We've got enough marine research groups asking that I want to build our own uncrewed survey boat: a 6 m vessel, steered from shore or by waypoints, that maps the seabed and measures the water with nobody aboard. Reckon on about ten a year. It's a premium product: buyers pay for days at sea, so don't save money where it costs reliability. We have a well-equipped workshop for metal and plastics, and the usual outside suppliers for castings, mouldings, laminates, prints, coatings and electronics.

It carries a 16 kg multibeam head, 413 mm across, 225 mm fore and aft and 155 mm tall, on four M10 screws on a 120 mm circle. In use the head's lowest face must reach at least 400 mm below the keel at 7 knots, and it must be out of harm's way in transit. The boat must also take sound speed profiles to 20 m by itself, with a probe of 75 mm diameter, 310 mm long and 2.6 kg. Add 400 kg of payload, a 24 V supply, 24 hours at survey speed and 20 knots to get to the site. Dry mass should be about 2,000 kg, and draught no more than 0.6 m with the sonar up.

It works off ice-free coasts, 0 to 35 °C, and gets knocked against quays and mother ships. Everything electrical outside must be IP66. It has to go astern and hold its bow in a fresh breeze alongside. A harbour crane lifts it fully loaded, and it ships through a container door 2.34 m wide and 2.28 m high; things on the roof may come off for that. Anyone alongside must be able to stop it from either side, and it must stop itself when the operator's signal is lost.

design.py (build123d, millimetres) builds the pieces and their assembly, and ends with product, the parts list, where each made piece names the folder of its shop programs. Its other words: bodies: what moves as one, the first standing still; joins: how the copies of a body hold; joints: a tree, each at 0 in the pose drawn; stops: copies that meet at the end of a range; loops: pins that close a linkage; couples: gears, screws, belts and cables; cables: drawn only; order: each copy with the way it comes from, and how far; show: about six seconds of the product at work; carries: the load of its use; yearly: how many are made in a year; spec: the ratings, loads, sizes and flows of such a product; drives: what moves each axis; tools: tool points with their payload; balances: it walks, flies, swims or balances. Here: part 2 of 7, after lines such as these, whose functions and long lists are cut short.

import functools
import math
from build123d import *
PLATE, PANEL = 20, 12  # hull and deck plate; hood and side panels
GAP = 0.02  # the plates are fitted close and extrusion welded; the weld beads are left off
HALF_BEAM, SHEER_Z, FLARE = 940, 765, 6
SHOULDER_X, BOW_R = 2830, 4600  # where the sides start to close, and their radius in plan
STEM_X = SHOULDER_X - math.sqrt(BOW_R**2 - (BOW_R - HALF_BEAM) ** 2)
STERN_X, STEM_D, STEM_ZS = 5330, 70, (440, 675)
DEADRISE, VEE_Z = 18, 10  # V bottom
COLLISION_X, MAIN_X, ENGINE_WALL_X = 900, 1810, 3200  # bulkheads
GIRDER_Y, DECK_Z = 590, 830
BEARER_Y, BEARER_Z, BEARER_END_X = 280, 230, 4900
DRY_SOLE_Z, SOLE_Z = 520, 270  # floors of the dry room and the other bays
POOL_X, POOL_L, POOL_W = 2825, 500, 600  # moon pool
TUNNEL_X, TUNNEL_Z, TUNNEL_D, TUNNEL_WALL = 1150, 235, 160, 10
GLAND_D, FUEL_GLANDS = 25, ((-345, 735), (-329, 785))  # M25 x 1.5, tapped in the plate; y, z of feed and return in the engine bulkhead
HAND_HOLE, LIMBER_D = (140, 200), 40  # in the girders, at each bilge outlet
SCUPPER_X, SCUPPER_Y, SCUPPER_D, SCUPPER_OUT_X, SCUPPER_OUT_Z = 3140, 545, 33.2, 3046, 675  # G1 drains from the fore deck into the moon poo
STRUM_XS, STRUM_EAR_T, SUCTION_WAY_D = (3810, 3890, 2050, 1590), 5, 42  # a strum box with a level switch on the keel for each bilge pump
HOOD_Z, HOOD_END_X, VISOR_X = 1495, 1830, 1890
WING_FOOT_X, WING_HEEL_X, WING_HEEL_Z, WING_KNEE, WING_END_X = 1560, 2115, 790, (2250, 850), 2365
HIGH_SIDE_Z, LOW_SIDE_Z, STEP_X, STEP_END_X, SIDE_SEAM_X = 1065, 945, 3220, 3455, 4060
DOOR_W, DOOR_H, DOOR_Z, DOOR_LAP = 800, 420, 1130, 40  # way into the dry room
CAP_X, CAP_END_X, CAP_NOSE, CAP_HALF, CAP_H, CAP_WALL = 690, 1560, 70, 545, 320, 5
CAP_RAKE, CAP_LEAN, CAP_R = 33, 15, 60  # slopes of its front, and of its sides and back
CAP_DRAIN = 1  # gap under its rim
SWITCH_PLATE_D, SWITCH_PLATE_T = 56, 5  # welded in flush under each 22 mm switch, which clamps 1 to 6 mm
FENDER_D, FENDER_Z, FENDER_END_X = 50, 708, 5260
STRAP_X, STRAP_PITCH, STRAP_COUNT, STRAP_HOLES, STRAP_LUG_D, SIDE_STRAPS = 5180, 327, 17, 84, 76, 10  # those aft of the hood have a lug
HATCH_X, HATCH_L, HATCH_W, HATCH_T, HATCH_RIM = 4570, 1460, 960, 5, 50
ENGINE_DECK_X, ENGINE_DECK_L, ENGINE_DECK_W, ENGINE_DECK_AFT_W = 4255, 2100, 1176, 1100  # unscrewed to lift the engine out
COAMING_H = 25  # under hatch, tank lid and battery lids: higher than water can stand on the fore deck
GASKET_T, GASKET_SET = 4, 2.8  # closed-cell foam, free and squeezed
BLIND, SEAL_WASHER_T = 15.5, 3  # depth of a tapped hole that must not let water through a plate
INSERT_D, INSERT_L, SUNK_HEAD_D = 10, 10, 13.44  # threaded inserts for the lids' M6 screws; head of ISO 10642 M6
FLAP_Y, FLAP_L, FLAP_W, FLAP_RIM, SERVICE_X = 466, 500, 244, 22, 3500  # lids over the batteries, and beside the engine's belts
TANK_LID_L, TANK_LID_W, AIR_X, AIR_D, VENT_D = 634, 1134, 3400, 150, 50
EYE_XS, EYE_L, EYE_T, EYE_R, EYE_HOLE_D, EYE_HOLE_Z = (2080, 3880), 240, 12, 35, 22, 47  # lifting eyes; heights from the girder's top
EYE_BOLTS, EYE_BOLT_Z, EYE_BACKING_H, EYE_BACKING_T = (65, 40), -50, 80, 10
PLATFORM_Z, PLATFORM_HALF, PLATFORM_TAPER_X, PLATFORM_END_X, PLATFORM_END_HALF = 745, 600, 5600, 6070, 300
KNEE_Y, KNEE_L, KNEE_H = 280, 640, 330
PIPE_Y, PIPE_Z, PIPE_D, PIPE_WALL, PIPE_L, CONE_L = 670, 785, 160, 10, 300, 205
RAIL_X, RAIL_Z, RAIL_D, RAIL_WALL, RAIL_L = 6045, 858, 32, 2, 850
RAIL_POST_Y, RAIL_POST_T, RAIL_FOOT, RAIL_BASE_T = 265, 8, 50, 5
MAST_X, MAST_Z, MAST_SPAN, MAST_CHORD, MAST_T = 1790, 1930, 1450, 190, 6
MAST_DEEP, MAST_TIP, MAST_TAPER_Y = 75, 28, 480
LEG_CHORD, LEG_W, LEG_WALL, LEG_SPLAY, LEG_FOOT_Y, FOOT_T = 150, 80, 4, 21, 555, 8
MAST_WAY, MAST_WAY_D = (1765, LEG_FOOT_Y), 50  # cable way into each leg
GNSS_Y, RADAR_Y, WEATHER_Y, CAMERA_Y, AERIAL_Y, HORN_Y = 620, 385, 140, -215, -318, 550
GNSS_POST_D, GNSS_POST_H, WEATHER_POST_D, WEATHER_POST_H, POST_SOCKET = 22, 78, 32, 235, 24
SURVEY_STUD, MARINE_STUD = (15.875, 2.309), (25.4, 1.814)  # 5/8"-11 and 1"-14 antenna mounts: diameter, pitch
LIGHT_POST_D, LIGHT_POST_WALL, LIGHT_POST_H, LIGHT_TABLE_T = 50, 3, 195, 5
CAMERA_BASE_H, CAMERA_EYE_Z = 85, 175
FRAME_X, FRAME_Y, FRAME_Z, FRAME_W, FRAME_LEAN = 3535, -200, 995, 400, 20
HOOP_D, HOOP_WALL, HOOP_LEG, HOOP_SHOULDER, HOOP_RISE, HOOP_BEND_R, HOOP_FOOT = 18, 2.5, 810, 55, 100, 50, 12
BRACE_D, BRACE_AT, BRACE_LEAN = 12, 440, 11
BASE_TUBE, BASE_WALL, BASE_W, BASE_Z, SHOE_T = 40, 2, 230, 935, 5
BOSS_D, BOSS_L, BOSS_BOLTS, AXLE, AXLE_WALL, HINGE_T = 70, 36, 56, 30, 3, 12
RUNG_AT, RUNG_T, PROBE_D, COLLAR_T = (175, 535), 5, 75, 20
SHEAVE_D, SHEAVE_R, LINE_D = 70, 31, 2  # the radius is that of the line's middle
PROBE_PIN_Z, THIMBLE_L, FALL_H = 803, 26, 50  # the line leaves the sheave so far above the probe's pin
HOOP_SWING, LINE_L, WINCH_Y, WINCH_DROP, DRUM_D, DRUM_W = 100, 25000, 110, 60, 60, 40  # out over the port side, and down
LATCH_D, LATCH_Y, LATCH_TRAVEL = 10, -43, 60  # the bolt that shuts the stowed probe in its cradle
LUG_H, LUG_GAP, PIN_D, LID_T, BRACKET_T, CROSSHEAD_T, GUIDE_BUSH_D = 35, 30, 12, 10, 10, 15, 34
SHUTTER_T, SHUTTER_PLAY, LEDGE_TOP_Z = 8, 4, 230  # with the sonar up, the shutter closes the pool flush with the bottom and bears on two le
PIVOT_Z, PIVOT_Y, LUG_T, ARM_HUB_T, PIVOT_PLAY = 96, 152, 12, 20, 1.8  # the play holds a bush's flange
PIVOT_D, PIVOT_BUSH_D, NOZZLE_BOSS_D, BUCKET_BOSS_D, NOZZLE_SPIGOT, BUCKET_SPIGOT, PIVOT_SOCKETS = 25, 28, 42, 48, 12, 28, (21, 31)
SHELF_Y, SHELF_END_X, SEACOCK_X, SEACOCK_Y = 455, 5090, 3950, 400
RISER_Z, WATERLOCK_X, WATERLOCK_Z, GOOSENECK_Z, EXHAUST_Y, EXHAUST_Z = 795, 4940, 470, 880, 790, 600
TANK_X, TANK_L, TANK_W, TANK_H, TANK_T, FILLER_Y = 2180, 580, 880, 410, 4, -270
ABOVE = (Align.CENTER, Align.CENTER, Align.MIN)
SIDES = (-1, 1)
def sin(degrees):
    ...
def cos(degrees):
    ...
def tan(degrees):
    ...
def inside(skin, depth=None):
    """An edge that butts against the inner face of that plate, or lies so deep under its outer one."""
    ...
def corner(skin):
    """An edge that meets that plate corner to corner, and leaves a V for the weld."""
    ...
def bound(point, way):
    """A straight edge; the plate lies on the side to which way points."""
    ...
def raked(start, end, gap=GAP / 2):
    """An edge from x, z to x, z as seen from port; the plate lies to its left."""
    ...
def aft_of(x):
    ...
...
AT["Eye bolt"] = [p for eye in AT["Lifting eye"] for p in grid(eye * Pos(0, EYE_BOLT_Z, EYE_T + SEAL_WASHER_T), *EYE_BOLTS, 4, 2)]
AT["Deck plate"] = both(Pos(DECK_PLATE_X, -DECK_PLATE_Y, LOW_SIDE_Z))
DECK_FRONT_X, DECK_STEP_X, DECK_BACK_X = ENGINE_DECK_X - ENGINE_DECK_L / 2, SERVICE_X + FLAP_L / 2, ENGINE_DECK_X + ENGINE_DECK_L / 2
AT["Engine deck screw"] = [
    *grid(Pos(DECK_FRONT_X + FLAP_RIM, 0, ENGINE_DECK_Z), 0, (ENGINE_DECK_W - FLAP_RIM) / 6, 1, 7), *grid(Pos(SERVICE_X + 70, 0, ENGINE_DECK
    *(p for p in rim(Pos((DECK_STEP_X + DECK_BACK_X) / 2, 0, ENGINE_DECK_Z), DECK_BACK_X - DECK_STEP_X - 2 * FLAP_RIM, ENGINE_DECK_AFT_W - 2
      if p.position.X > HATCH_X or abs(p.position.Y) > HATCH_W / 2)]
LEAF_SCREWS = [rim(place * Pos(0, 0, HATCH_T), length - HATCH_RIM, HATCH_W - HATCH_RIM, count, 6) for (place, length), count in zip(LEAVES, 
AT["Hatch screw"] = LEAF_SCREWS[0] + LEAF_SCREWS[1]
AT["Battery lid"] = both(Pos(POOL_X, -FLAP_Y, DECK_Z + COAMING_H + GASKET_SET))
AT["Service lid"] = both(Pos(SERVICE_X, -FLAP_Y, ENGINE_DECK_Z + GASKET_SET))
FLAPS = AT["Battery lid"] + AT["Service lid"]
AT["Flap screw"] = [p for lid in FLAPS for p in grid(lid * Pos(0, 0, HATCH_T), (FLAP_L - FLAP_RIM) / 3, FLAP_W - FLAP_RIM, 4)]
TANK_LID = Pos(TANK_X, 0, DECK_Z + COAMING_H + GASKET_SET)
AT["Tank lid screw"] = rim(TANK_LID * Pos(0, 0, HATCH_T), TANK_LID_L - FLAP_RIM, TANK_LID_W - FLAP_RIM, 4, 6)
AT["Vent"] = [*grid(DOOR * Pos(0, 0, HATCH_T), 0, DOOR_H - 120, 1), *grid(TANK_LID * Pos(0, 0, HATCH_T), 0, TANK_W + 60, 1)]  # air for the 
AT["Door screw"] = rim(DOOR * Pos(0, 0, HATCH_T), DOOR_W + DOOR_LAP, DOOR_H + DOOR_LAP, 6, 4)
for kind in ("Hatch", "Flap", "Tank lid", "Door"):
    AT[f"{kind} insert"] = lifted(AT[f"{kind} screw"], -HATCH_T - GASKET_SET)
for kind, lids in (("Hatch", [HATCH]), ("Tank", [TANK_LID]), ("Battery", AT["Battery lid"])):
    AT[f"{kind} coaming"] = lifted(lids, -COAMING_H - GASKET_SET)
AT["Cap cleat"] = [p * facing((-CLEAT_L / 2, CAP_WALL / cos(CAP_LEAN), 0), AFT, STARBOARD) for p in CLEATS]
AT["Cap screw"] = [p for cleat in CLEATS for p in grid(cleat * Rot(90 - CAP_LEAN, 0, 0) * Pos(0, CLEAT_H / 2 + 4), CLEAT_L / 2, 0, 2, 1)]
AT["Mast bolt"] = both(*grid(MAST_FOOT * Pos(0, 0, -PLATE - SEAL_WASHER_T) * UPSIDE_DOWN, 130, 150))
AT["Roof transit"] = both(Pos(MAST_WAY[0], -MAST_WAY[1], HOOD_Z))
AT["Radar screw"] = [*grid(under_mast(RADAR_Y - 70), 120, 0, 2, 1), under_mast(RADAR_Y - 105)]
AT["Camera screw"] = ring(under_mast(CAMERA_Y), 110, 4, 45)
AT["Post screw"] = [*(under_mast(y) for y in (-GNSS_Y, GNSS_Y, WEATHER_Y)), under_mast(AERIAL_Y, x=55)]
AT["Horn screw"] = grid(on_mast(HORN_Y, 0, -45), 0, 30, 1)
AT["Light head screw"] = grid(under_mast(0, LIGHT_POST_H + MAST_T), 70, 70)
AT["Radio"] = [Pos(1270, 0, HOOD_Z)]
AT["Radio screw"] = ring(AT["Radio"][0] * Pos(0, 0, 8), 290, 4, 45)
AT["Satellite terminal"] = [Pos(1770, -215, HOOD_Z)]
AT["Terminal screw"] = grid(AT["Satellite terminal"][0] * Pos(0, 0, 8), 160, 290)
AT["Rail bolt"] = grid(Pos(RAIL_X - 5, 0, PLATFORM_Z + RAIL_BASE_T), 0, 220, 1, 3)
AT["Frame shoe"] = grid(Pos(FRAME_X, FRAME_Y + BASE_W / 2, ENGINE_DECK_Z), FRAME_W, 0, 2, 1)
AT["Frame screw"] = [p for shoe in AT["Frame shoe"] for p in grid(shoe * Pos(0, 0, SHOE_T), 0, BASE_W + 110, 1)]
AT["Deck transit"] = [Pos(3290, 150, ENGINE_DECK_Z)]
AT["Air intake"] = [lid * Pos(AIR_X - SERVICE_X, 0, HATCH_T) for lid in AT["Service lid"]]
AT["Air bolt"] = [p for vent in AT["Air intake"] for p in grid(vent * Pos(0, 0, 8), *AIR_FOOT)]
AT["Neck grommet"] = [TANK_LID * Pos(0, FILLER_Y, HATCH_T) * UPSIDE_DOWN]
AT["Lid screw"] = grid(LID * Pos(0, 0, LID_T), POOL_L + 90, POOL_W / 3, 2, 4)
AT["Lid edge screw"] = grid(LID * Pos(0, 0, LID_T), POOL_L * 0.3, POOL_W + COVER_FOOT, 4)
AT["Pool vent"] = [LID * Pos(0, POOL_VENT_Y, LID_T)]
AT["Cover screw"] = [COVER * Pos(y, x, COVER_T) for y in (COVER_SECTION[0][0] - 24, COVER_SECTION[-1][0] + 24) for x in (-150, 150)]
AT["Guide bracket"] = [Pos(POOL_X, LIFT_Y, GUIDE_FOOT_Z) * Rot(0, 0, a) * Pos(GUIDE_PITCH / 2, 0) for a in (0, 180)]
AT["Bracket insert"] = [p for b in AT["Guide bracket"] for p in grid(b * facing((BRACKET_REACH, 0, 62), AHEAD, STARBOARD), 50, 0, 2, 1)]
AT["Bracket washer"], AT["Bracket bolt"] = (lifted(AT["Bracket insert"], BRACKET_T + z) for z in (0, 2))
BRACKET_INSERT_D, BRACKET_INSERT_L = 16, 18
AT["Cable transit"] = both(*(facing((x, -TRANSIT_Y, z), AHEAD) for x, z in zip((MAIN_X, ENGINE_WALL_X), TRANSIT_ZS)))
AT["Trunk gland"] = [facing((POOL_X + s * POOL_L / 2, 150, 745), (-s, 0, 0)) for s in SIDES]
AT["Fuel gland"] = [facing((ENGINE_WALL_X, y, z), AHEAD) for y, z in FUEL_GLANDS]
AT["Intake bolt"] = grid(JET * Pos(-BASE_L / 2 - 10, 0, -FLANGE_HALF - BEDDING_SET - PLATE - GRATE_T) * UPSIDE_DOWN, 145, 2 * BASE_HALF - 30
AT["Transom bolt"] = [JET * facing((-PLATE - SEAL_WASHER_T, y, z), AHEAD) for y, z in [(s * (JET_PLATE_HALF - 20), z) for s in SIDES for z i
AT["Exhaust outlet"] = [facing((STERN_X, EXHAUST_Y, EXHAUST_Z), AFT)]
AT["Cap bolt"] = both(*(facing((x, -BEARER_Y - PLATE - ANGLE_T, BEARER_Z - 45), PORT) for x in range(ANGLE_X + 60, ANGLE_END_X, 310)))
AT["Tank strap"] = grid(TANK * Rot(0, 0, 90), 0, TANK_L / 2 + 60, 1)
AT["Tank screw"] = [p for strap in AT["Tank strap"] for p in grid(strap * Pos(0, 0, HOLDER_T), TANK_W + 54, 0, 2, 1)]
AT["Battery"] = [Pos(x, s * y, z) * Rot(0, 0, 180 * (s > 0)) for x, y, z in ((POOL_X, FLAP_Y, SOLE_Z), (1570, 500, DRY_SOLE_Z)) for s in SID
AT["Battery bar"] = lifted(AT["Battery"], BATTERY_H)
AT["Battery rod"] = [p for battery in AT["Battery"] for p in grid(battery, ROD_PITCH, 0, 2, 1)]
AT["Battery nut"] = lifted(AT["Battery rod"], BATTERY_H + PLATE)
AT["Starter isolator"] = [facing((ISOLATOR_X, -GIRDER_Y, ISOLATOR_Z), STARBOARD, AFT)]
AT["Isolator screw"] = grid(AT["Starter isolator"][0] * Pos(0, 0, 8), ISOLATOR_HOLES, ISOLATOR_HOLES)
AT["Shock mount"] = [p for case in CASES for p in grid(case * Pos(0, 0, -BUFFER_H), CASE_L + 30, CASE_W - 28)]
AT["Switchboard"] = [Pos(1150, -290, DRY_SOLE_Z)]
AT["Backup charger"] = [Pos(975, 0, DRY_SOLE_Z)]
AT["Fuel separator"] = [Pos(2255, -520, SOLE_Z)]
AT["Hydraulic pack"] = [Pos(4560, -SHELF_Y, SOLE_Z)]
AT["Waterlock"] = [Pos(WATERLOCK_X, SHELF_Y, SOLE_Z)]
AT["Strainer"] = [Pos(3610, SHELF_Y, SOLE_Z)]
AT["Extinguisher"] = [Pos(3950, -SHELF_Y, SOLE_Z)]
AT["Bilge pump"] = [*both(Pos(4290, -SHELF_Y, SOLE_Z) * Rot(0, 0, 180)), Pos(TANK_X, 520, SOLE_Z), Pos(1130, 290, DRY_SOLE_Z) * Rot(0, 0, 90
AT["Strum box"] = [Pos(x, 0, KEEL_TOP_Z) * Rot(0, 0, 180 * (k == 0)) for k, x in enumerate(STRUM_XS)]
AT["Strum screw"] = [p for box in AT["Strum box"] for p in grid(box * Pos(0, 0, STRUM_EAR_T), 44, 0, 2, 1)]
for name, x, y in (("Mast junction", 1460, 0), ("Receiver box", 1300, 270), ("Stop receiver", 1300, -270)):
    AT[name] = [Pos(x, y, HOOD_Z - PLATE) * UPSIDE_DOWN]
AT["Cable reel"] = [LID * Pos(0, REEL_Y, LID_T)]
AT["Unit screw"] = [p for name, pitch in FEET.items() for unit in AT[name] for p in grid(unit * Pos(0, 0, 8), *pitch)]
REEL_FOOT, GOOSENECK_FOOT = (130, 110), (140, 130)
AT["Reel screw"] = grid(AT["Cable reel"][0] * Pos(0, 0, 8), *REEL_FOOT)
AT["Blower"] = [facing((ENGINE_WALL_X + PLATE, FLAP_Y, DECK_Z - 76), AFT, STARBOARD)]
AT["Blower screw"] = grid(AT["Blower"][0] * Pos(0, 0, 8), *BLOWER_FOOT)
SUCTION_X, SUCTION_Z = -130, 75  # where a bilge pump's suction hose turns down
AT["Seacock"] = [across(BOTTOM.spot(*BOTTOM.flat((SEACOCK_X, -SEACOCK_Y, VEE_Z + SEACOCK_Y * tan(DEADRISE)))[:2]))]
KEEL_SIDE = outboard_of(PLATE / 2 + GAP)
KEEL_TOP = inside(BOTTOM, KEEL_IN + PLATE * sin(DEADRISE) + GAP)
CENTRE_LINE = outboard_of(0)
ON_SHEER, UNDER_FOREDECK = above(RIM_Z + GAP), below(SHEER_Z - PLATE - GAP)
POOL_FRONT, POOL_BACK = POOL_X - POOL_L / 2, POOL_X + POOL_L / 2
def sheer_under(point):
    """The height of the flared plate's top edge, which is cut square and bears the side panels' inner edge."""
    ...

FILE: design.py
def make_bearer():
    with BuildPart() as plate:
        add(flat_plate(BEARER, (4000, -BEARER_Y, 180), [aft_of(ENGINE_WALL_X + PLATE + GAP), inside(BOTTOM), ahead_of(BEARER_END_X), below(BEARER_Z)]))
        holes(BEARER.place, AT["Cap bolt"][2:3], 11)
        holes(BEARER.place, AT["Cap bolt"][:2] + AT["Cap bolt"][3:5], 14)
    return plate.part


def make_trunk_side():
    with BuildPart() as plate:
        add(flat_plate(TRUNK_SIDE, (POOL_X, -300, 500), [aft_of(POOL_FRONT - PLATE), inside(BOTTOM), ahead_of(POOL_BACK + PLATE), below(DECK_Z - PLATE - GAP)]))
        holes(TRUNK_SIDE.place, AT["Scupper outlet"][:1], SCUPPER_D + 0.5)
    return plate.part


def make_trunk_end():
    with BuildPart() as plate:
        add(flat_plate(TRUNK_END, (POOL_FRONT, -150, 500), [CENTRE_LINE, KEEL_TOP, KEEL_SIDE, inside(BOTTOM), inboard_of(POOL_W / 2 - GAP), below(DECK_Z - PLATE - GAP)], halved=True))
        holes(TRUNK_END.place, AT["Trunk gland"], GLAND_D)
    return plate.part


def make_pool_ledge():
    """Welded on the wet side of a trunk end. The shutter bears on its lower edge, and its inserts take a guide bracket, so that no bolt passes the trunk."""
    with BuildPart() as plate:
        add(flat_plate(LEDGE, (POOL_FRONT, -150, 150), [CENTRE_LINE, above(VEE_Z + SHUTTER_T + 4), inside(BOTTOM, SHUTTER_T), inboard_of(POOL_W / 2 - GAP), below(LEDGE_TOP_Z)], halved=True))
        holes(LEDGE.place, AT["Bracket insert"][2:], BRACKET_INSERT_D)
    return plate.part


TUNNEL_HALF, TUNNEL_MITRE, TUNNEL_ROLL = 392, 58, 17  # its ends follow the bottom
TUNNEL = Pos(TUNNEL_X, 0, TUNNEL_Z) * Rot(0, TUNNEL_ROLL, 0) * facing((0, -TUNNEL_HALF, 0), STARBOARD, UP)
THRUSTER_SCREWS = grid(THRUSTER * Pos(0, 0, TUNNEL_D / 2 + 15), 0, 100, 1)


def make_tunnel():
    with BuildPart() as pipe:
        add(sawn(TUNNEL_D, 0, TUNNEL_WALL, 2 * TUNNEL_HALF, -TUNNEL_MITRE, TUNNEL_MITRE))
        holes(TUNNEL, THRUSTER_SCREWS, 9)
        holes(TUNNEL, [THRUSTER * Pos(0, 0, TUNNEL_D / 2)], 25)
    return pipe.part


def make_foredeck():
    return flat_plate(FOREDECK, (500, -150, SHEER_Z), [CENTRE_LINE, aft_of(STEM_X + 85), inside(STRAKE), ahead_of(COLLISION_X + PLATE)], halved=True)


def floor_holes(frame):
    holes(frame, AT["Battery rod"] + AT["Tank screw"] + AT["Unit screw"] + AT["Shock mount"], 8, 40)
    holes(frame, [pump * Pos(SUCTION_X, 0) for pump in AT["Bilge pump"][2:]], SUCTION_WAY_D, 40)


def strum_hand_hole(x):
    """In a sole, over a strum box."""
    with BuildSketch() as opening:
        with Locations((x, 20)):
            RectangleRounded(*HAND_HOLE[::-1], 40)
    return opening.sketch


def make_dry_sole():
    with BuildPart() as plate:
        add(flat_plate(DRY_SOLE, (1400, -300, DRY_SOLE_Z), [CENTRE_LINE, aft_of(COLLISION_X + PLATE + GAP), inside(STRAKE), ahead_of(MAIN_X - GAP)], halved=True))
        holes(DRY_SOLE.place, [Pos(TUNNEL_X, 0, DRY_SOLE_Z)], 240)
        extrude(strum_hand_hole(STRUM_XS[3]), amount=PLATE, mode=Mode.SUBTRACT)
        floor_holes(DRY_SOLE.place)
    return plate.part


def make_tank_sole():
    with BuildPart() as plate:
        block(MAIN_X + PLATE + GAP, ENGINE_WALL_X - GAP, GAP - GIRDER_Y, GIRDER_Y - GAP, 0, PLATE)
        with Locations((POOL_X, 0)):
            Box(POOL_L + 2 * (PLATE + GAP), POOL_W + 2 * (PLATE + GAP), PLATE, align=ABOVE, mode=Mode.SUBTRACT)
        extrude(strum_hand_hole(STRUM_XS[2]), amount=PLATE, mode=Mode.SUBTRACT)
        floor_holes(SOLE.place)
    return plate.part


def shelf(side):
    with BuildPart() as plate:
        block(ENGINE_WALL_X + PLATE + GAP, SHELF_END_X, *sorted((side * (BEARER_Y + 45), side * (GIRDER_Y - GAP))), 0, PLATE)
        with BuildSketch():
            with Locations((SEACOCK_X, SEACOCK_Y - 60)):
                RectangleRounded(320, 300, 40)  # the seacock stands in this notch, under the fore hatch, with room for the hand on its lever
        extrude(amount=PLATE, mode=Mode.SUBTRACT)
        floor_holes(SOLE.place)
    return plate.part


def make_shelf_port():
    return shelf(-1)


def make_shelf_starboard():
    return shelf(1)


def engine_opening():
    """The way in for the engine: as wide as the hatch aft, and wider under the service lids."""
    with BuildSketch() as opening:
        for fore, aft, width in ((SERVICE_X - FLAP_L / 2, SERVICE_X + FLAP_L / 2 - FLAP_RIM, 2 * FLAP_Y + FLAP_W - 2 * FLAP_RIM), (SERVICE_X, LEAF_ENDS[1][1] - HATCH_RIM, HATCH_W - 2 * HATCH_RIM)):
            with Locations(((fore + aft) / 2, 0)):
                Rectangle(aft - fore, width)
        fillet(opening.vertices(), 5)
    return opening.sketch


def make_deck():
    with BuildPart() as plate:
        block(MAIN_X + PLATE + GAP, STERN_X - PLATE - GAP, GAP - GIRDER_Y, GIRDER_Y - GAP, 0, PLATE)
        with BuildSketch():
            add(engine_opening())
            with Locations((POOL_X, 0)):
                RectangleRounded(POOL_L, POOL_W, PLATE)
            with Locations(*((POOL_X, s * FLAP_Y) for s in SIDES)):
                RectangleRounded(FLAP_L - 2 * FLAP_RIM, FLAP_W - 2 * FLAP_RIM, 5)
            with Locations((TANK_X, 0)):
                RectangleRounded(TANK_LID_L - 2 * FLAP_RIM, TANK_LID_W - 2 * FLAP_RIM, 5)
        extrude(amount=PLATE, mode=Mode.SUBTRACT)
        holes(DECK.place, AT["Scupper"], SCUPPER_D + 0.5)
        holes(DECK.place, AT["Lid edge screw"], 6, LID_T + GASKET_SET + BLIND)
        holes(DECK.place, AT["Engine deck screw"], 6, PLATE + GASKET_SET + BLIND)
        holes(DECK.place, AT["Lid screw"], 8)
    return plate.part


def hatch_openings(frame):
    """One under each leaf, about that frame."""
    with BuildSketch() as openings:
        for place, length in LEAVES:
            with Locations((place.position.X - frame.position.X, 0)):
                RectangleRounded(length - 2 * HATCH_RIM, HATCH_W - 2 * HATCH_RIM, PLATE)
    return openings.sketch


def engine_deck_outline():
    """Narrow aft of the service lids: it lifts straight out past the eyes' bolts, and leaves a waterway to the stern at each side."""
    with BuildSketch() as outline:
        Rectangle(ENGINE_DECK_L, ENGINE_DECK_AFT_W)
        with Locations((-ENGINE_DECK_L / 2, 0)):
            Rectangle(DECK_STEP_X - DECK_FRONT_X, ENGINE_DECK_W, align=(Align.MIN, Align.CENTER))
        fillet(outline.vertices(), 10)
    return outline.sketch


def make_engine_deck():
    """Carries the hatch, the service lids and the probe launcher."""
    with BuildPart() as plate:
        with BuildSketch():
            add(engine_deck_outline())
            add(hatch_openings(ENGINE_DECK), mode=Mode.SUBTRACT)
            with Locations(*((SERVICE_X - ENGINE_DECK_X, s * FLAP_Y) for s in SIDES)):
                RectangleRounded(FLAP_L - 2 * FLAP_RIM, FLAP_W - 2 * FLAP_RIM, 5, mode=Mode.SUBTRACT)
        extrude(amount=PLATE)
        with Locations(*(ENGINE_DECK.inverse() * p for p in AT["Engine deck screw"])):
            CounterSinkHole(3.3, SUNK_HEAD_D / 2, PLATE, 90)
        holes(ENGINE_DECK, AT["Flap insert"][16:], INSERT_D, BLIND)
        holes(ENGINE_DECK, AT["Frame screw"], 8)
        holes(ENGINE_DECK, AT["Deck transit"], MAST_WAY_D + 1)
    return plate.part


def make_engine_deck_gasket():
    with BuildPart() as gasket:
        with BuildSketch():
            add(engine_deck_outline())
            add(Pos(-ENGINE_DECK_X, 0) * engine_opening(), mode=Mode.SUBTRACT)
        extrude(amount=GASKET_T)
        holes(ENGINE_DECK, AT["Engine deck screw"], 7)
    return gasket.part


def make_hatch_coaming():
    place = AT["Hatch coaming"][0]
    with BuildPart() as frame:
        with BuildSketch():
            RectangleRounded(HATCH_L, HATCH_W, 10)
            add(hatch_openings(HATCH), mode=Mode.SUBTRACT)
        extrude(amount=COAMING_H)
        holes(place, AT["Hatch insert"], INSERT_D, BLIND)
        holes(place, lifted(AT["Engine deck screw"], COAMING_H), 15)  # over the engine deck's aft screws
    return frame.part


def coaming(place, length, width, inserts):
    with BuildPart() as frame:
        with BuildSketch():
            RectangleRounded(length, width, 10)
            RectangleRounded(length - 2 * FLAP_RIM, width - 2 * FLAP_RIM, 5, mode=Mode.SUBTRACT)
        extrude(amount=COAMING_H)
        holes(place, inserts, INSERT_D, BLIND)
    return frame.part


def make_tank_coaming():
    return coaming(AT["Tank coaming"][0], TANK_LID_L, TANK_LID_W, AT["Tank lid insert"])


def make_battery_coaming():
    return coaming(AT["Battery coaming"][0], FLAP_L, FLAP_W, AT["Flap insert"][:8])


def make_hatch_gasket():
    with BuildPart() as gasket:
        with BuildSketch():
            RectangleRounded(HATCH_L, HATCH_W, 10)
            add(hatch_openings(HATCH), mode=Mode.SUBTRACT)
        extrude(amount=GASKET_T)
        holes(HATCH, AT["Hatch screw"], 7)
    return gasket.part


def make_fore_hatch():
    return lid_plate(*LEAVES[0], HATCH_W, LEAF_SCREWS[0])


def make_hatch():
    return lid_plate(*LEAVES[1], HATCH_W, LEAF_SCREWS[1])


def lid_plate(place, length, width, screws):
    with BuildPart() as plate:
        with BuildSketch():
            RectangleRounded(length, width, 10)
        extrude(amount=HATCH_T)
        slots(place, screws, 6.6)
    return plate.part


def lid_gasket(place, length, width, screws):
    with BuildPart() as gasket:
        with BuildSketch():
            RectangleRounded(length, width, 10)
            RectangleRounded(length - 2 * FLAP_RIM, width - 2 * FLAP_RIM, 5, mode=Mode.SUBTRACT)
        extrude(amount=GASKET_T)
        holes(place, screws, 7)
    return gasket.part


def make_battery_lid():
    return lid_plate(FLAPS[0], FLAP_L, FLAP_W, AT["Flap screw"][:8])


def make_service_lid():
    with BuildPart() as lid:
        add(make_battery_lid())
        holes(AT["Service lid"][0], AT["Air intake"][:1], AIR_D)
        holes(AT["Service lid"][0], AT["Air bolt"][:4], 9)
    return lid.part


def make_flap_gasket():
    return lid_gasket(FLAPS[0], FLAP_L, FLAP_W, AT["Flap screw"][:8])


def make_tank_lid():
    with BuildPart() as lid:
        add(lid_plate(TANK_LID, TANK_LID_L, TANK_LID_W, AT["Tank lid screw"]))
        holes(TANK_LID, AT["Neck grommet"], NECK_D + 10)
        holes(TANK_LID, AT["Vent"][2:], VENT_D + 1)
    return lid.part


def make_tank_lid_gasket():
    return lid_gasket(TANK_LID, TANK_LID_L, TANK_LID_W, AT["Tank lid screw"])


def make_door():
    with BuildPart() as plate:
        with BuildSketch():
            RectangleRounded(DOOR_W + 2 * DOOR_LAP, DOOR_H + 2 * DOOR_LAP, DOOR_LAP / 2)
        extrude(amount=HATCH_T)
        slots(DOOR, AT["Door screw"], 6.6)
        holes(DOOR, AT["Vent"][:2], VENT_D + 1)
    return plate.part


def make_door_gasket():
    with BuildPart() as gasket:
        with BuildSketch():
            RectangleRounded(DOOR_W + 2 * DOOR_LAP, DOOR_H + 2 * DOOR_LAP, DOOR_LAP / 2)
            RectangleRounded(DOOR_W, DOOR_H, DOOR_LAP, mode=Mode.SUBTRACT)
        extrude(amount=GASKET_T)
        holes(DOOR, AT["Door screw"], 7)
    return gasket.part


FOAM_Y = GIRDER_Y + PLATE
FOAM_Z = VEE_Z + FOAM_Y * tan(DEADRISE) + PLATE / cos(DEADRISE) + GAP
FOAM_L, FOAM_XS, FOAM_H = 600, (2850, 3450, 4250), 500  # buoyancy in the side tanks, between frames and under a stringer
FOAM_FOOT = (HALF_BEAM - PLATE / cos(FLARE) - FOAM_Y - GAP - (SHEER_Z - FOAM_Z) * tan(FLARE)) / (1 - tan(FLARE) * tan(DEADRISE))
FOAM_TOP = FOAM_FOOT + (FOAM_H - FOAM_FOOT * tan(DEADRISE)) * tan(FLARE)
FOAM_SECTION = [(0, 0), (FOAM_FOOT, FOAM_FOOT * tan(DEADRISE)), (FOAM_TOP, FOAM_H), (0, FOAM_H)]  # outboard and up from the girder's foot
FRAME_XS = (FOAM_XS[0] - PLATE, FOAM_XS[1] + FOAM_L, FOAM_XS[2] - PLATE, FOAM_XS[2] + FOAM_L)
AT["Gooseneck"] = [facing((FRAME_XS[3] + PLATE, EXHAUST_Y, EXHAUST_Z + 25), AFT, STARBOARD)]
AT["Gooseneck screw"] = grid(AT["Gooseneck"][0] * Pos(0, 0, 8), *GOOSENECK_FOOT)


def in_side_tanks(xs, length):
    return [facing((x + (s < 0) * length, s * FOAM_Y, FOAM_Z), (s, 0, 0), (0, s, 0)) for s in SIDES for x in xs]


*AT["Side frame"], GOOSENECK_FRAME = in_side_tanks(FRAME_XS, PLATE)


def make_side_frame():
    with BuildPart() as plate:
        with BuildSketch():
            Polygon(*FOAM_SECTION, align=None)
        extrude(amount=PLATE)
    return plate.part


def make_gooseneck_frame():
    with BuildPart() as plate:
        add(make_side_frame())
        holes(GOOSENECK_FRAME, AT["Gooseneck screw"], 8)
    return plate.part


def make_stringer():
    with BuildPart() as plate:
        Box(FRAME_XS[-1] + PLATE - FRAME_XS[0], FOAM_TOP, PANEL, align=(Align.MIN, Align.CENTER, Align.MIN))
    return plate.part


def make_chock():
    """Takes a corner of a battery or of the tank."""
    with BuildPart() as plate:
        with BuildSketch():
            Polygon((0, 0), (0, -60), (PLATE, -60), (PLATE, PLATE), (-60, PLATE), (-60, 0), align=None)
        extrude(amount=PLATE)
    return plate.part


def make_foam_core():
    with BuildPart() as core:
        with BuildSketch():
            Polygon(*FOAM_SECTION, align=None)
        extrude(amount=FOAM_L)
    return core.part


# Hood and sides

WING_FRONT = (WING_FOOT_X, SHEER_Z), (HOOD_END_X, HOOD_Z)
WING_BACK = (WING_HEEL_X, SHEER_Z), (WING_HEEL_X, WING_HEEL_Z), WING_KNEE, (WING_END_X, HIGH_SIDE_Z)

def make_hood_front():
    starboard_cheek = lambda a, b: corner(CHEEK)(a, Vector(b.X, -b.Y, b.Z))
    return rolled_plate(FRONT, (300, 0, 1150), [ON_SHEER, corner(CHEEK), below(HOOD_Z), starboard_cheek])


def make_cheek():
    return flat_plate(CHEEK, (1100, -560, 1100), [lambda a, b: b.Z - sheer_under(b), corner(SIDE), below(HOOD_Z), corner(FRONT)])


@functools.cache
def make_hood_side_port():
    with BuildPart() as plate:
        add(rolled_plate(SIDE, (1500, -740, 950), [above(SHEER_Z), raked(*WING_FRONT), below(HOOD_Z), corner(CHEEK)]))
        holes(SIDE.place, AT["Stop button"][:1], SWITCH_PLATE_D + 0.2)
    return plate.part


def make_hood_side_starboard():
    return other_hand(make_hood_side_port())


@functools.cache
def make_wing_port():
    return rolled_plate(SIDE, (2000, -860, 1000), [above(SHEER_Z), *map(raked, WING_BACK, WING_BACK[1:]), raked(WING_BACK[-1], WING_FRONT[1], 0), raked(*WING_FRONT[::-1])])


def make_wing_starboard():
    return other_hand(make_wing_port())


@functools.cache
def make_high_side_port():
    return rolled_plate(SIDE, (2700, -940, 900), [above(SHEER_Z), ahead_of(SIDE_SEAM_X - GAP), below(LOW_SIDE_Z), inside(STEP, 0), below(HIGH_SIDE_Z), *map(raked, WING_BACK[::-1], WING_BACK[-2::-1])])


def make_high_side_starboard():
    return other_hand(make_high_side_port())


LOW_SIDE = lengthwise(HALF_BEAM - PANEL, PANEL)


def make_low_side():
    return flat_plate(LOW_SIDE, (4500, -940, 850), [above(SHEER_Z), ahead_of(STERN_X), below(LOW_SIDE_Z), aft_of(SIDE_SEAM_X)])


def behind_top(skin):
    """An edge of the roof that meets the inner top corner of that leaning panel."""
    z = skin.point(*crossing(skin, below(HOOD_Z), CENTRE_LINE, (700, 0)), skin.t).Z
    return lambda a, b: skin.depth((a.X, a.Y, z)) - skin.t - GAP


def make_hood_top():
    visor = bound((HOOD_END_X, SIDE.spot_at(HOOD_END_X, HOOD_Z).position.Y + 2 * PANEL, 0), (-3, 1, 0))
    with BuildPart() as plate:
        add(flat_plate(HOOD_TOP, (1000, -300, HOOD_Z), [CENTRE_LINE, behind_top(FRONT), behind_top(CHEEK), inside(SIDE), visor, ahead_of(VISOR_X)], halved=True))
        holes(HOOD_TOP.place, AT["Mast bolt"], 11)
        holes(HOOD_TOP.place, AT["Radio screw"] + AT["Terminal screw"] + AT["Unit screw"], 8)
        holes(HOOD_TOP.place, AT["Roof transit"], MAST_WAY_D + 1)
        holes(HOOD_TOP.place, AT["Radio"] + AT["Satellite terminal"], 30)
    return plate.part


def make_high_top():
    return flat_plate(HIGH_TOP, (2500, -750, HIGH_SIDE_Z), [aft_of(MAIN_X + PLATE + GAP), outboard_of(GIRDER_Y), ahead_of(STEP_X - 6), inside(SIDE)])


def make_step_top():
    return flat_plate(STEP, (3330, -750, 1000), [aft_of(STEP_X - 6 + GAP), outboard_of(GIRDER_Y), ahead_of(STEP_END_X), inside(SIDE)])


def make_low_top():
    with BuildPart() as plate:
        add(flat_plate(LOW_TOP, (4500, -750, LOW_SIDE_Z), [aft_of(STEP_END_X + GAP), outboard_of(GIRDER_Y), ahead_of(STERN_X), inside(SIDE)]))
        holes(LOW_TOP.place, AT["Deck plate"], 81)
    return plate.part


def make_lifting_eye():
    """Stands against the girder's inboard face, so that a sling pulls nearly in line with the girder. Takes a shackle with a 19 mm pin."""
    foot = EYE_BOLT_Z - EYE_BACKING_H / 2
    with BuildPart() as plate:
        with BuildSketch():
            Polygon((-EYE_L / 2, foot), (EYE_L / 2, foot), (EYE_L / 2, -PANEL), (EYE_R, EYE_HOLE_Z), (-EYE_R, EYE_HOLE_Z), (-EYE_L / 2, -PANEL), align=None)
            with Locations((0, EYE_HOLE_Z)):
                Circle(EYE_R)
                Circle(EYE_HOLE_D / 2, mode=Mode.SUBTRACT)
        extrude(amount=EYE_T)
        holes(AT["Lifting eye"][0], AT["Eye bolt"][:8], 11)
    return plate.part


def make_eye_backing():
    """Takes a lifting eye's bolts behind the girder."""
    with BuildPart() as bar:
        with Locations((0, EYE_BOLT_Z)):
            Box(EYE_L, EYE_BACKING_H, EYE_BACKING_T, align=ABOVE)
        holes(AT["Eye backing"][0], AT["Eye bolt"][:8], 10)
    return bar.part


def cap_body(wall, skirt=0):
    """The radio's cap, or the room inside it, which may run on below the rim."""
    flank = Plane(CAP_FLANK * Rot(-90 - CAP_LEAN, 0, 0)).offset(wall)
    faces = [flank, Plane(across(flank.location)), Plane(CAP_BACK * Rot(-90 - CAP_LEAN, 0, 0)).offset(wall), Plane((CAP_X, 0, HOOD_Z), z_dir=(cos(CAP_RAKE), 0, -sin(CAP_RAKE))).offset(wall)]
    with BuildPart() as cap:
        block(CAP_X - 200, CAP_END_X + 200, -2 * CAP_HALF, 2 * CAP_HALF, HOOD_Z - CAP_R, HOOD_Z + CAP_H - wall)
        for face in faces:
            split(bisect_by=face)
        fillet(cap.edges().filter_by(lambda e: e.center().Z > HOOD_Z), CAP_R - wall)
        split(bisect_by=Plane.XY.offset(HOOD_Z + CAP_DRAIN - skirt))
    return cap.part.moved(CAP.inverse())


CAP = Pos((CAP_X + CAP_END_X) / 2, 0, HOOD_Z)


def make_cap():
    with BuildPart() as cap:
        add(cap_body(0))
        add(cap_body(CAP_WALL), mode=Mode.SUBTRACT)
        holes(CAP, AT["Cap screw"], 7, 10)
    return cap.part


def make_cap_cleat():
    with BuildPart() as cleat:
        with BuildSketch():
            Polygon(*CLEAT_SECTION, align=None)
        extrude(amount=CLEAT_L)
        holes(AT["Cap cleat"][0], AT["Cap screw"][:2], 6, 28)
    return cleat.part


def make_fender():
    """One side's run of rubber tube, from the stern round to the stem."""
    centre = lambda x: (STRAKE.spot_at(x, FENDER_Z) * Pos(0, 0, FENDER_D / 2)).position
    aft, shoulder, fore = (Vector(centre(x).X, centre(x).Y) for x in (FENDER_END_X, SHOULDER_X, STEM_X + 22))
    with BuildPart() as tube:
        with BuildLine() as path:
            Line(aft, shoulder)
            bow = TangentArc(shoulder, fore, tangent=AHEAD)
            turn = math.degrees(math.acos((bow % 1).Y))
            JernArc(fore, bow % 1, -fore.Y / sin(turn), -turn)
        with BuildSketch(Plane(aft, z_dir=AHEAD)):
            Circle(FENDER_D / 2)
            Circle(FENDER_D / 4, mode=Mode.SUBTRACT)
        sweep(path=path.wire())
    return tube.part


def make_fender_strap():
    r = FENDER_D / 2 - 0.5
    with BuildPart() as strap:
        with BuildSketch(Plane.YZ):
            Rectangle(STRAP_HOLES + 20, 2, align=(Align.CENTER, Align.MIN))
            for radius, mode in ((r + 2, Mode.ADD), (r, Mode.SUBTRACT)):
                Rectangle(2 * radius, FENDER_D / 2, align=(Align.CENTER, Align.MIN), mode=mode)
                with Locations((0, FENDER_D / 2)):
                    Circle(radius, mode=mode)
            split(bisect_by=Plane.XZ, keep=Keep.BOTTOM)
        extrude(amount=20, both=True)
        holes(HERE, grid(HERE, 0, STRAP_HOLES, 1), 6.6)
    return strap.part


def make_side_strap():
    """Its upper foot has a round lug, which stands above the sheer."""
    with BuildPart() as strap:
        add(make_fender_strap())
        with BuildSketch(Plane.XY.offset(2)):
            with Locations((0, STRAP_HOLES / 2 + 5)):
                Circle(STRAP_LUG_D / 2)
            split(bisect_by=Plane.XZ.offset(-FENDER_D / 2 - 4), keep=Keep.BOTTOM)
        extrude(amount=-1.5)
        holes(HERE, grid(HERE, 0, STRAP_HOLES, 1), 6.6)
    return strap.part


# Stern


def make_platform():
    half = [(STERN_X + GAP, PLATFORM_HALF), (PLATFORM_TAPER_X, PLATFORM_HALF), (PLATFORM_END_X, PLATFORM_END_HALF)]
    with BuildPart() as plate:
        with BuildSketch():
            Polygon(*((x, -y) for x, y in half), *half[::-1], align=None)
        extrude(amount=PLATE)
        holes(PLATFORM.place, AT["Rail bolt"], 9)
    return plate.part


def bracket_plate(length, height):
    with BuildPart() as plate:
        with BuildSketch():
            Polygon((0, 0), (0, -height), (PLATE, -height), (length, -PLATE), (length, 0), align=None)
        extrude(amount=PLATE)
    return plate.part


def make_knee():
    return bracket_plate(KNEE_L, KNEE_H)


def make_gusset():
    return bracket_plate(PIPE_L - PLATE, 150)


def make_stern_pipe():
    return sawn(PIPE_D, 0, PIPE_WALL, PIPE_L)


CONE_TIP_R, CONE_ANGLE, CONE_SPIGOT_R = 50, 13, PIPE_D / 2 - PIPE_WALL - 0.3
CONE_TIP = (CONE_TIP_R * cos(CONE_ANGLE), CONE_L - CONE_TIP_R * (1 - sin(CONE_ANGLE)))
CONE_PROFILE = [(0, -25), (CONE_SPIGOT_R - 1, -25), (CONE_SPIGOT_R, -24), (CONE_SPIGOT_R, 0), (PIPE_D / 2, 0), (PIPE_D / 2, CONE_TIP[1] - (PIPE_D / 2 - CONE_TIP[0]) / tan(CONE_ANGLE)), CONE_TIP]


def make_stern_cone():
    with BuildPart() as cone:
        with BuildSketch(Plane.XZ):
            with BuildLine():
                Polyline((0, CONE_L), *CONE_PROFILE)
                RadiusArc(CONE_TIP, (0, CONE_L), -CONE_TIP_R)
            make_face()
        revolve(axis=Axis.Z)
    return cone.part


def make_rail():
    return sawn(RAIL_D, 0, RAIL_WALL, RAIL_L)


def make_rail_post():
    with BuildPart() as plate:
        with BuildSketch():
            Rectangle(RAIL_FOOT, RAIL_Z - PLATFORM_Z, align=(Align.CENTER, Align.MAX))
            Circle(RAIL_FOOT / 2)
            Circle(RAIL_D / 2 + 0.2, mode=Mode.SUBTRACT)
        extrude(amount=RAIL_POST_T)
    return plate.part


def angle_bar(leg, wall, length):
    with BuildPart() as bar:
        with BuildSketch():
            Polygon((0, 0), (leg, 0), (leg, wall), (wall, wall), (wall, leg), (0, leg), align=None)
        extrude(amount=length)
    return bar.part


RAIL_BASE_L = 2 * RAIL_POST_Y - RAIL_POST_T
RAIL_BASE = facing((RAIL_X + RAIL_FOOT / 2, -RAIL_BASE_L / 2, PLATFORM_Z), STARBOARD, AHEAD)


def make_rail_base():
    with BuildPart() as bar:
        add(angle_bar(RAIL_FOOT, RAIL_BASE_T, RAIL_BASE_L))
        holes(RAIL_BASE, AT["Rail bolt"], 9)
    return bar.part


# Mast

LEG_L = (MAST_Z - MAST_T - HOOD_Z - FOOT_T) / cos(LEG_SPLAY)
LEG = MAST_FOOT * Pos(0, 0, FOOT_T) * Rot(-LEG_SPLAY, 0, 0) * Rot(0, 0, 90)
OTHER_LEG = Pos(2 * MAST_X, 0, 0) * Rot(0, 0, 180)
LEG_WAYS = [LEG * facing((s * LEG_W / 2, 0, LEG_L - 60), (s, 0, 0)) for s in SIDES]
WING_SECTION = [(s * (MAST_CHORD - MAST_T) / 2, z) for s, z in ((-1, -MAST_DEEP), (-1, -MAST_T / 2), (1, -MAST_T / 2), (1, -MAST_DEEP))]
WING_WAYS = [on_mast(y, 0, x) for x, y in ((0, RADAR_Y), (0, CAMERA_Y), (0, 0), (40, -GNSS_Y), (40, GNSS_Y), (30, WEATHER_Y), (10, AERIAL_Y))]


def make_mast_wing():
    with BuildPart() as wing:
        add(folded(WING_SECTION, MAST_T, MAST_SPAN, 1.5 * MAST_T))
        with BuildSketch(Plane.YZ):
            Polygon((MAST_TAPER_Y, -MAST_DEEP), (MAST_SPAN / 2, -MAST_DEEP), (MAST_SPAN / 2, -MAST_TIP), align=None)
            mirror(about=Plane.YZ)
        extrude(amount=MAST_CHORD, both=True, mode=Mode.SUBTRACT)
        holes(MAST, AT["Radar screw"] + AT["Camera screw"] + AT["Horn screw"], 6.6, MAST_T + 2)
        holes(MAST, AT["Post screw"], 11, MAST_T + 2)
        holes(MAST, WING_WAYS, 18, MAST_T + 2)
    return wing.part


def make_mast_leg():
    with BuildPart() as leg:
        add(sawn(LEG_W, LEG_CHORD, LEG_WALL, LEG_L, LEG_SPLAY, LEG_SPLAY))
        holes(LEG, LEG_WAYS, 25, 10)
    return leg.part


def make_mast_foot():
    with BuildPart() as plate:
        with BuildSketch():
            RectangleRounded(170, 190, 15)
            with Locations((MAST_WAY[0] - MAST_X, 0)):
                Circle(MAST_WAY_D / 2 + 7, mode=Mode.SUBTRACT)
                Rectangle(100, 10, align=(Align.MAX, Align.CENTER), mode=Mode.SUBTRACT)  # drains the leg
        extrude(amount=FOOT_T)
        holes(MAST_FOOT, AT["Mast bolt"][:4], 11)
    return plate.part


def make_light_post():
    return sawn(LIGHT_POST_D, 0, LIGHT_POST_WALL, LIGHT_POST_H)


def make_light_table():
    with BuildPart() as plate:
        with BuildSketch():
            RectangleRounded(96, 96, 10)
            Circle(12, mode=Mode.SUBTRACT)
        extrude(amount=LIGHT_TABLE_T)
        holes(on_mast(0, LIGHT_POST_H), AT["Light head screw"], 6.6)
    return plate.part


def antenna_post(d, height, stud):
    """A post tapped M10 below, with a standard antenna thread on top."""
    r = stud / 2
    return [(0, POST_SOCKET), (5, POST_SOCKET), (5, 0), (d / 2, 0, 0.5), (d / 2, height, 0.5), (r - 2, height), (r - 2, height + 4), (r, height + 4), (r, height + 16, 1.5), (0, height + 16)]


GNSS_POST = antenna_post(GNSS_POST_D, GNSS_POST_H, SURVEY_STUD[0])
WEATHER_POST = antenna_post(WEATHER_POST_D, WEATHER_POST_H, MARINE_STUD[0])


def make_gnss_post():
    return revolved(GNSS_POST)


def make_weather_post():
    return revolved(WEATHER_POST)


def make_gnss_antenna():
    with BuildPart() as unit:
        with BuildSketch(Plane.XZ):
            with BuildLine():
                Polyline((0, 38), (0, 20), (SURVEY_STUD[0] / 2, 20), (SURVEY_STUD[0] / 2, 0), (20, 0), (70, 14), (70, 22))
                TangentArc((0, 38), (70, 22), tangent=(1, 0))
            make_face()
        revolve(axis=Axis.Z)
    return unit.part


def make_weather_sensor():
    with BuildPart() as unit:
        barrel((0, 0, 0), (0, 0, 118), 34, 4)
        for z, d in ((22, 72), (58, 66), (96, 62)):
            barrel((0, 0, z), (0, 0, z + 10), d, 3)
        holes(HERE, [HERE * UPSIDE_DOWN], MARINE_STUD[0], 20)
    return unit.part


def make_aerial():
    with BuildPart() as unit:
        barrel((0, 0, 0), (0, 0, 90), 30, 3)
        barrel((0, 0, 80), (0, 0, 145), 48, 16)
        holes(HERE, [HERE * UPSIDE_DOWN], 10, 24)
    return unit.part


def make_horn():
    with BuildPart() as unit:
        block(-12, 12, -25, 25, -90, 0, 3)
        barrel((25, 0, -105), (-30, 0, -105), 56, 8)
        with Locations(Pos(-60, 0, -105) * Rot(0, 90, 0)):
            Cone(30, 14, 64)
        holes(on_mast(HORN_Y, -MAST_T, -45), AT["Horn screw"], 6, 20)
    return unit.part


LIGHT_HEAD = on_mast(0, LIGHT_POST_H + LIGHT_TABLE_T)


def make_light_head():
    with BuildPart() as unit:
        block(-48, 48, -48, 48, 0, 82, 8)
        for a in range(0, 360, 90):
            barrel((0, 0, 45), (55 * cos(a), 55 * sin(a), 45), 34, 3)  # lenses of the four look-out cameras
        for z, h, d in ((82, 14, 70), (135, 22, 70), (196, 14, 66)):
            barrel((0, 0, z), (0, 0, z + h), d)
        barrel((0, 0, 80), (0, 0, 200), 20)
        holes(LIGHT_HEAD, AT["Light head screw"], 6, 20)
    return unit.part


def make_light_lens():
    with BuildPart() as lens:
        barrel((0, 0, 0), (0, 0, 39), 62)
        barrel((0, 0, 0), (0, 0, 39), 20, mode=Mode.SUBTRACT)
    return lens.part


RADAR_D, RADAR_H, RADAR_FLOOR = 255, 150, 45


def make_radar_base():
    with BuildPart() as unit:
        add(revolved([(0, 0), (RADAR_D / 2 - 6, 0), (RADAR_D / 2, 14), (RADAR_D / 2, RADAR_FLOOR), (8, RADAR_FLOOR), (8, 20), (0, 20)]))
        holes(on_mast(RADAR_Y), AT["Radar screw"], 6, 20)
    return unit.part


def make_radar_dome():
    with BuildPart() as dome:
        for wall, mode in ((0, Mode.ADD), (3, Mode.SUBTRACT)):
            barrel((0, 0, -60), (0, 0, RADAR_H - RADAR_FLOOR - wall), RADAR_D - 2 * wall, 50 - wall, mode)
        split(bisect_by=Plane.XY)
    return dome.part


def make_radar_scanner():
    with BuildPart() as scanner:
        barrel((0, 0, 20), (0, 0, 60), 15.9)
        block(-12, 12, -105, 105, 52, 115, 4)
    return scanner.part


CAMERA_D, EYE_D = 168, 104


def make_camera_base():
    with BuildPart() as unit:
        add(revolved([(0, 0), (CAMERA_D / 2, 0, 3), (CAMERA_D / 2, 28), (74, 34), (74, 56), (80, 60), (76, CAMERA_BASE_H, 3), (20, CAMERA_BASE_H), (20, 50), (0, 50)]))
        holes(on_mast(CAMERA_Y), AT["Camera screw"], 6, 20)
    return unit.part


def make_camera_yoke():
    with BuildPart() as yoke:
        barrel((0, 0, 0), (0, 0, CAMERA_EYE_Z + 76), 140, 62)
        split(bisect_by=Plane.XY.offset(CAMERA_BASE_H + 0.5))
        barrel((0, 0, 50), (0, 0, CAMERA_BASE_H + 1), 39.9)
        barrel((0, -36.5, CAMERA_EYE_Z), (0, 36.5, CAMERA_EYE_Z), EYE_D + 26, mode=Mode.SUBTRACT)
        block(-80, 0, -36.5, 36.5, CAMERA_EYE_Z - 40, CAMERA_EYE_Z + 80, mode=Mode.SUBTRACT)
        barrel((0, -50, CAMERA_EYE_Z), (0, 50, CAMERA_EYE_Z), 16, mode=Mode.SUBTRACT)
    return yoke.part


def make_camera_eye():
    with BuildPart() as eye:
        barrel((0, -36, 0), (0, 36, 0), EYE_D + 22, 14)
        barrel((0, -50, 0), (0, 50, 0), 15.9)
        for z, d in ((16, 40), (-24, 24)):
            barrel((-70, 0, z), (-50, 0, z), d, mode=Mode.SUBTRACT)  # thermal and daylight windows
    return eye.part


def make_radio():
    with BuildPart() as unit:
        barrel((0, 0, 0), (0, 0, 8), 320)
        barrel((0, 0, 0), (0, 0, 230), 260, 40)
        holes(AT["Radio"][0], AT["Radio screw"], 9)
    return unit.part


def make_satellite_terminal():
    with BuildPart() as unit:
        block(-95, 95, -160, 160, 0, 8)
        with BuildSketch(Plane.YZ):
            Polygon((-125, 8), (125, 8), (125, 120), (-125, 75), align=None)
        extrude(amount=95, both=True)
        holes(AT["Satellite terminal"][0], AT["Terminal screw"], 9)
    return unit.part


def make_stop_button():
    with BuildPart() as unit:
        barrel((0, 0, 0), (0, 0, 22), 30)
        barrel((0, 0, 20), (0, 0, 39), 40, 8)
        barrel((0, 0, -50), (0, 0, 0), 22)
    return unit.part


def make_main_switch():
    with BuildPart() as unit:
        barrel((0, 0, 0), (0, 0, 12), 30, 2)
        block(-11, 11, -1.5, 1.5, 10, 36, 1)  # key
        barrel((0, 0, -50), (0, 0, 0), 22)
    return unit.part


# Probe launcher. The latch opens, the hoop swings out over the port side, the probe drops from its cradle to hang under the sheave, and the winch lowers it.

BASE_LEG_L = BASE_Z - BASE_TUBE / 2 - ENGINE_DECK_Z - SHOE_T
HOOP_TOP_HALF, HOOP_H = FRAME_W / 2 - HOOP_RISE * tan(HOOP_SHOULDER), HOOP_LEG + HOOP_RISE
HOOP_PATH = [(s * x, z) for s, x, z in ((-1, FRAME_W / 2, HOOP_FOOT), (-1, FRAME_W / 2, HOOP_LEG), (-1, HOOP_TOP_HALF, HOOP_H),
                                       (1, HOOP_TOP_HALF, HOOP_H), (1, FRAME_W / 2, HOOP_LEG), (1, FRAME_W / 2, HOOP_FOOT))]
BRACE_TOP = (HOOP * Pos(0, HOOP_D / 2, BRACE_AT)).position
BRACE_L = (BRACE_TOP.Z - BASE_Z - BASE_TUBE / 2) / cos(BRACE_LEAN)
COLLAR_SCREWS = [Pos(x, -22) for x in (-58, 58)]
COLLAR_HALF = 70
STUB_R, STUB_L = PIVOT_D / 2 - 0.015, (BASE_TUBE - BOSS_L) / 2 + HINGE_T
HOOP_BOSS = [(0, 0), (BOSS_D / 2, 0, 2), (BOSS_D / 2, BOSS_L, 1), (STUB_R, BOSS_L), (STUB_R, BOSS_L + STUB_L, 1), (0, BOSS_L + STUB_L)]
AT["Hoop boss"] = [HOOP * facing((s * (FRAME_W - BOSS_L) / 2, 0, 0), (s, 0, 0), UP) for s in SIDES]
AT["Boss screw"] = ring(AT["Hoop boss"][0] * UPSIDE_DOWN, BOSS_BOLTS, 4, 45)
DRIVE_PLATE, HINGE_LUG = (facing((FRAME_X + s * (FRAME_W + BASE_TUBE) / 2, FRAME_Y, FRAME_Z), (s, 0, 0), (0, s, 0)) for s in SIDES)
TILT_DRIVE = DRIVE_PLATE * Pos(0, 0, HINGE_T)
AT["Drive screw"] = grid(DRIVE_PLATE * UPSIDE_DOWN, BOSS_D + 30, 50)
WINCH, DRUM = HOOP * Pos(0, WINCH_Y, RUNG_AT[1]), HOOP * facing((0, WINCH_Y, RUNG_AT[1] - WINCH_DROP), AFT, UP)
AT["Winch screw"] = grid(WINCH * Pos(-DRUM_W / 2 - 35, 0, RUNG_T), 36, 44)
LATCH = HOOP * Pos(0, LATCH_Y, RUNG_AT[1] + RUNG_T + COLLAR_T / 2)  # on its bolt's axis
LATCH_XS, LATCH_TIP_X = (85, 185), -10
AT["Latch screw"] = grid(LATCH * Pos(sum(LATCH_XS) / 2, 15, -COLLAR_T / 2 - RUNG_T) * UPSIDE_DOWN, 60, 0, 2, 1)
PROBE_PIN, HOOP_CROWN = ((HOOP * Pos(0, 0, z)).position for z in (PROBE_PIN_Z, HOOP_H))
SHEAVE_AT = PROBE_PIN + Vector(0, SHEAVE_R, FALL_H)
SHEAVE = facing(SHEAVE_AT, AFT, HOOP_CROWN - SHEAVE_AT)
SHEAVE_PROFILE = [(6.1, -LUG_T / 2, 0.5), (SHEAVE_D / 2, -LUG_T / 2, 0.5), (SHEAVE_D / 2, -1.5), (SHEAVE_R - LINE_D / 2, -1.5), (SHEAVE_R - LINE_D / 2, 1.5), (SHEAVE_D / 2, 1.5), (SHEAVE_D / 2, LUG_T / 2, 0.5), (6.1, LUG_T / 2, 0.5)]
PROBE_CAGE, PROBE_FOOT, PROBE_TOP = (150, 500), 505, 815


def make_base_tube():
    return sawn(BASE_TUBE, BASE_TUBE, BASE_WALL, FRAME_W - BASE_TUBE)


def make_base_end():
    return sawn(BASE_TUBE, BASE_TUBE, BASE_WALL, BASE_W + 2 * BASE_TUBE)


def make_base_leg():
    return sawn(BASE_TUBE, BASE_TUBE, BASE_WALL, BASE_LEG_L)

def make_frame_shoe():
    with BuildPart() as plate:
        with BuildSketch():
            RectangleRounded(60, BASE_W + 140, 8)
        extrude(amount=SHOE_T)
        holes(AT["Frame shoe"][0], AT["Frame screw"][:2], 9)
    return plate.part


def make_hoop_boss():
    with BuildPart() as boss:
        add(revolved(HOOP_BOSS))
        holes(HERE, [facing((BOSS_D / 2, 0, BOSS_L / 2), AFT)], HOOP_D + 0.2, BOSS_D / 2 - HOOP_FOOT)
        holes(AT["Hoop boss"][0], AT["Boss screw"], 6.6)
    return boss.part


def make_axle():
    return sawn(AXLE, AXLE, AXLE_WALL, FRAME_W - BOSS_L)


def hinge_plate(width, top):
    """Stands against an end of the base, and reaches up to the hoop's axis at its origin."""
    with BuildSketch() as outline:
        with Locations((0, BASE_Z - BASE_TUBE / 2 - FRAME_Z + 5)):
            Rectangle(width, FRAME_Z - BASE_Z + BASE_TUBE / 2 - 5 + top, align=(Align.CENTER, Align.MIN))
        fillet(outline.vertices().group_by(Axis.Y)[-1], top / 3)
    return outline.sketch


def make_hinge_lug():
    with BuildPart() as lug:
        extrude(hinge_plate(60, 30), amount=HINGE_T)
        Hole(PIVOT_BUSH_D / 2)
    return lug.part


def make_drive_plate():
    with BuildPart() as plate:
        with BuildSketch():
            add(hinge_plate(BOSS_D + 56, 39))
            with Locations((0, BOSS_D / 2)):
                SlotCenterToCenter(BOSS_D, BOSS_D + 4, rotation=90, mode=Mode.SUBTRACT)  # the hoop goes in from above
        extrude(amount=HINGE_T)
        holes(DRIVE_PLATE, AT["Drive screw"], 9)
    return plate.part


def make_tilt_drive():
    with BuildPart() as unit:
        block(-BOSS_D / 2 - 26, BOSS_D / 2 + 26, -36, 36, 0, 18, 3)
        barrel((0, 0, 0), (0, 0, 64), 92, 6)
        barrel((40, -48, 33), (-60, -48, 33), 46, 4)  # worm
        barrel((-55, -48, 33), (-230, -48, 33), 62, 6)  # motor and driver
        barrel((0, 0, 0), (0, 0, 30), BOSS_D - 20, mode=Mode.SUBTRACT)
        holes(TILT_DRIVE, AT["Drive screw"], 8, HINGE_T + 16)
    return unit.part


def make_tilt_output():
    with BuildPart() as flange:
        barrel((0, 0, -STUB_L), (0, 0, -0.5), BOSS_D)
        barrel((0, 0, -1), (0, 0, 30), BOSS_D - 20.1)
        barrel((0, 0, -STUB_L), (0, 0, 2), PIVOT_D, mode=Mode.SUBTRACT)
        holes(TILT_DRIVE, AT["Boss screw"], 6, BOSS_L + STUB_L - 2)
    return flange.part
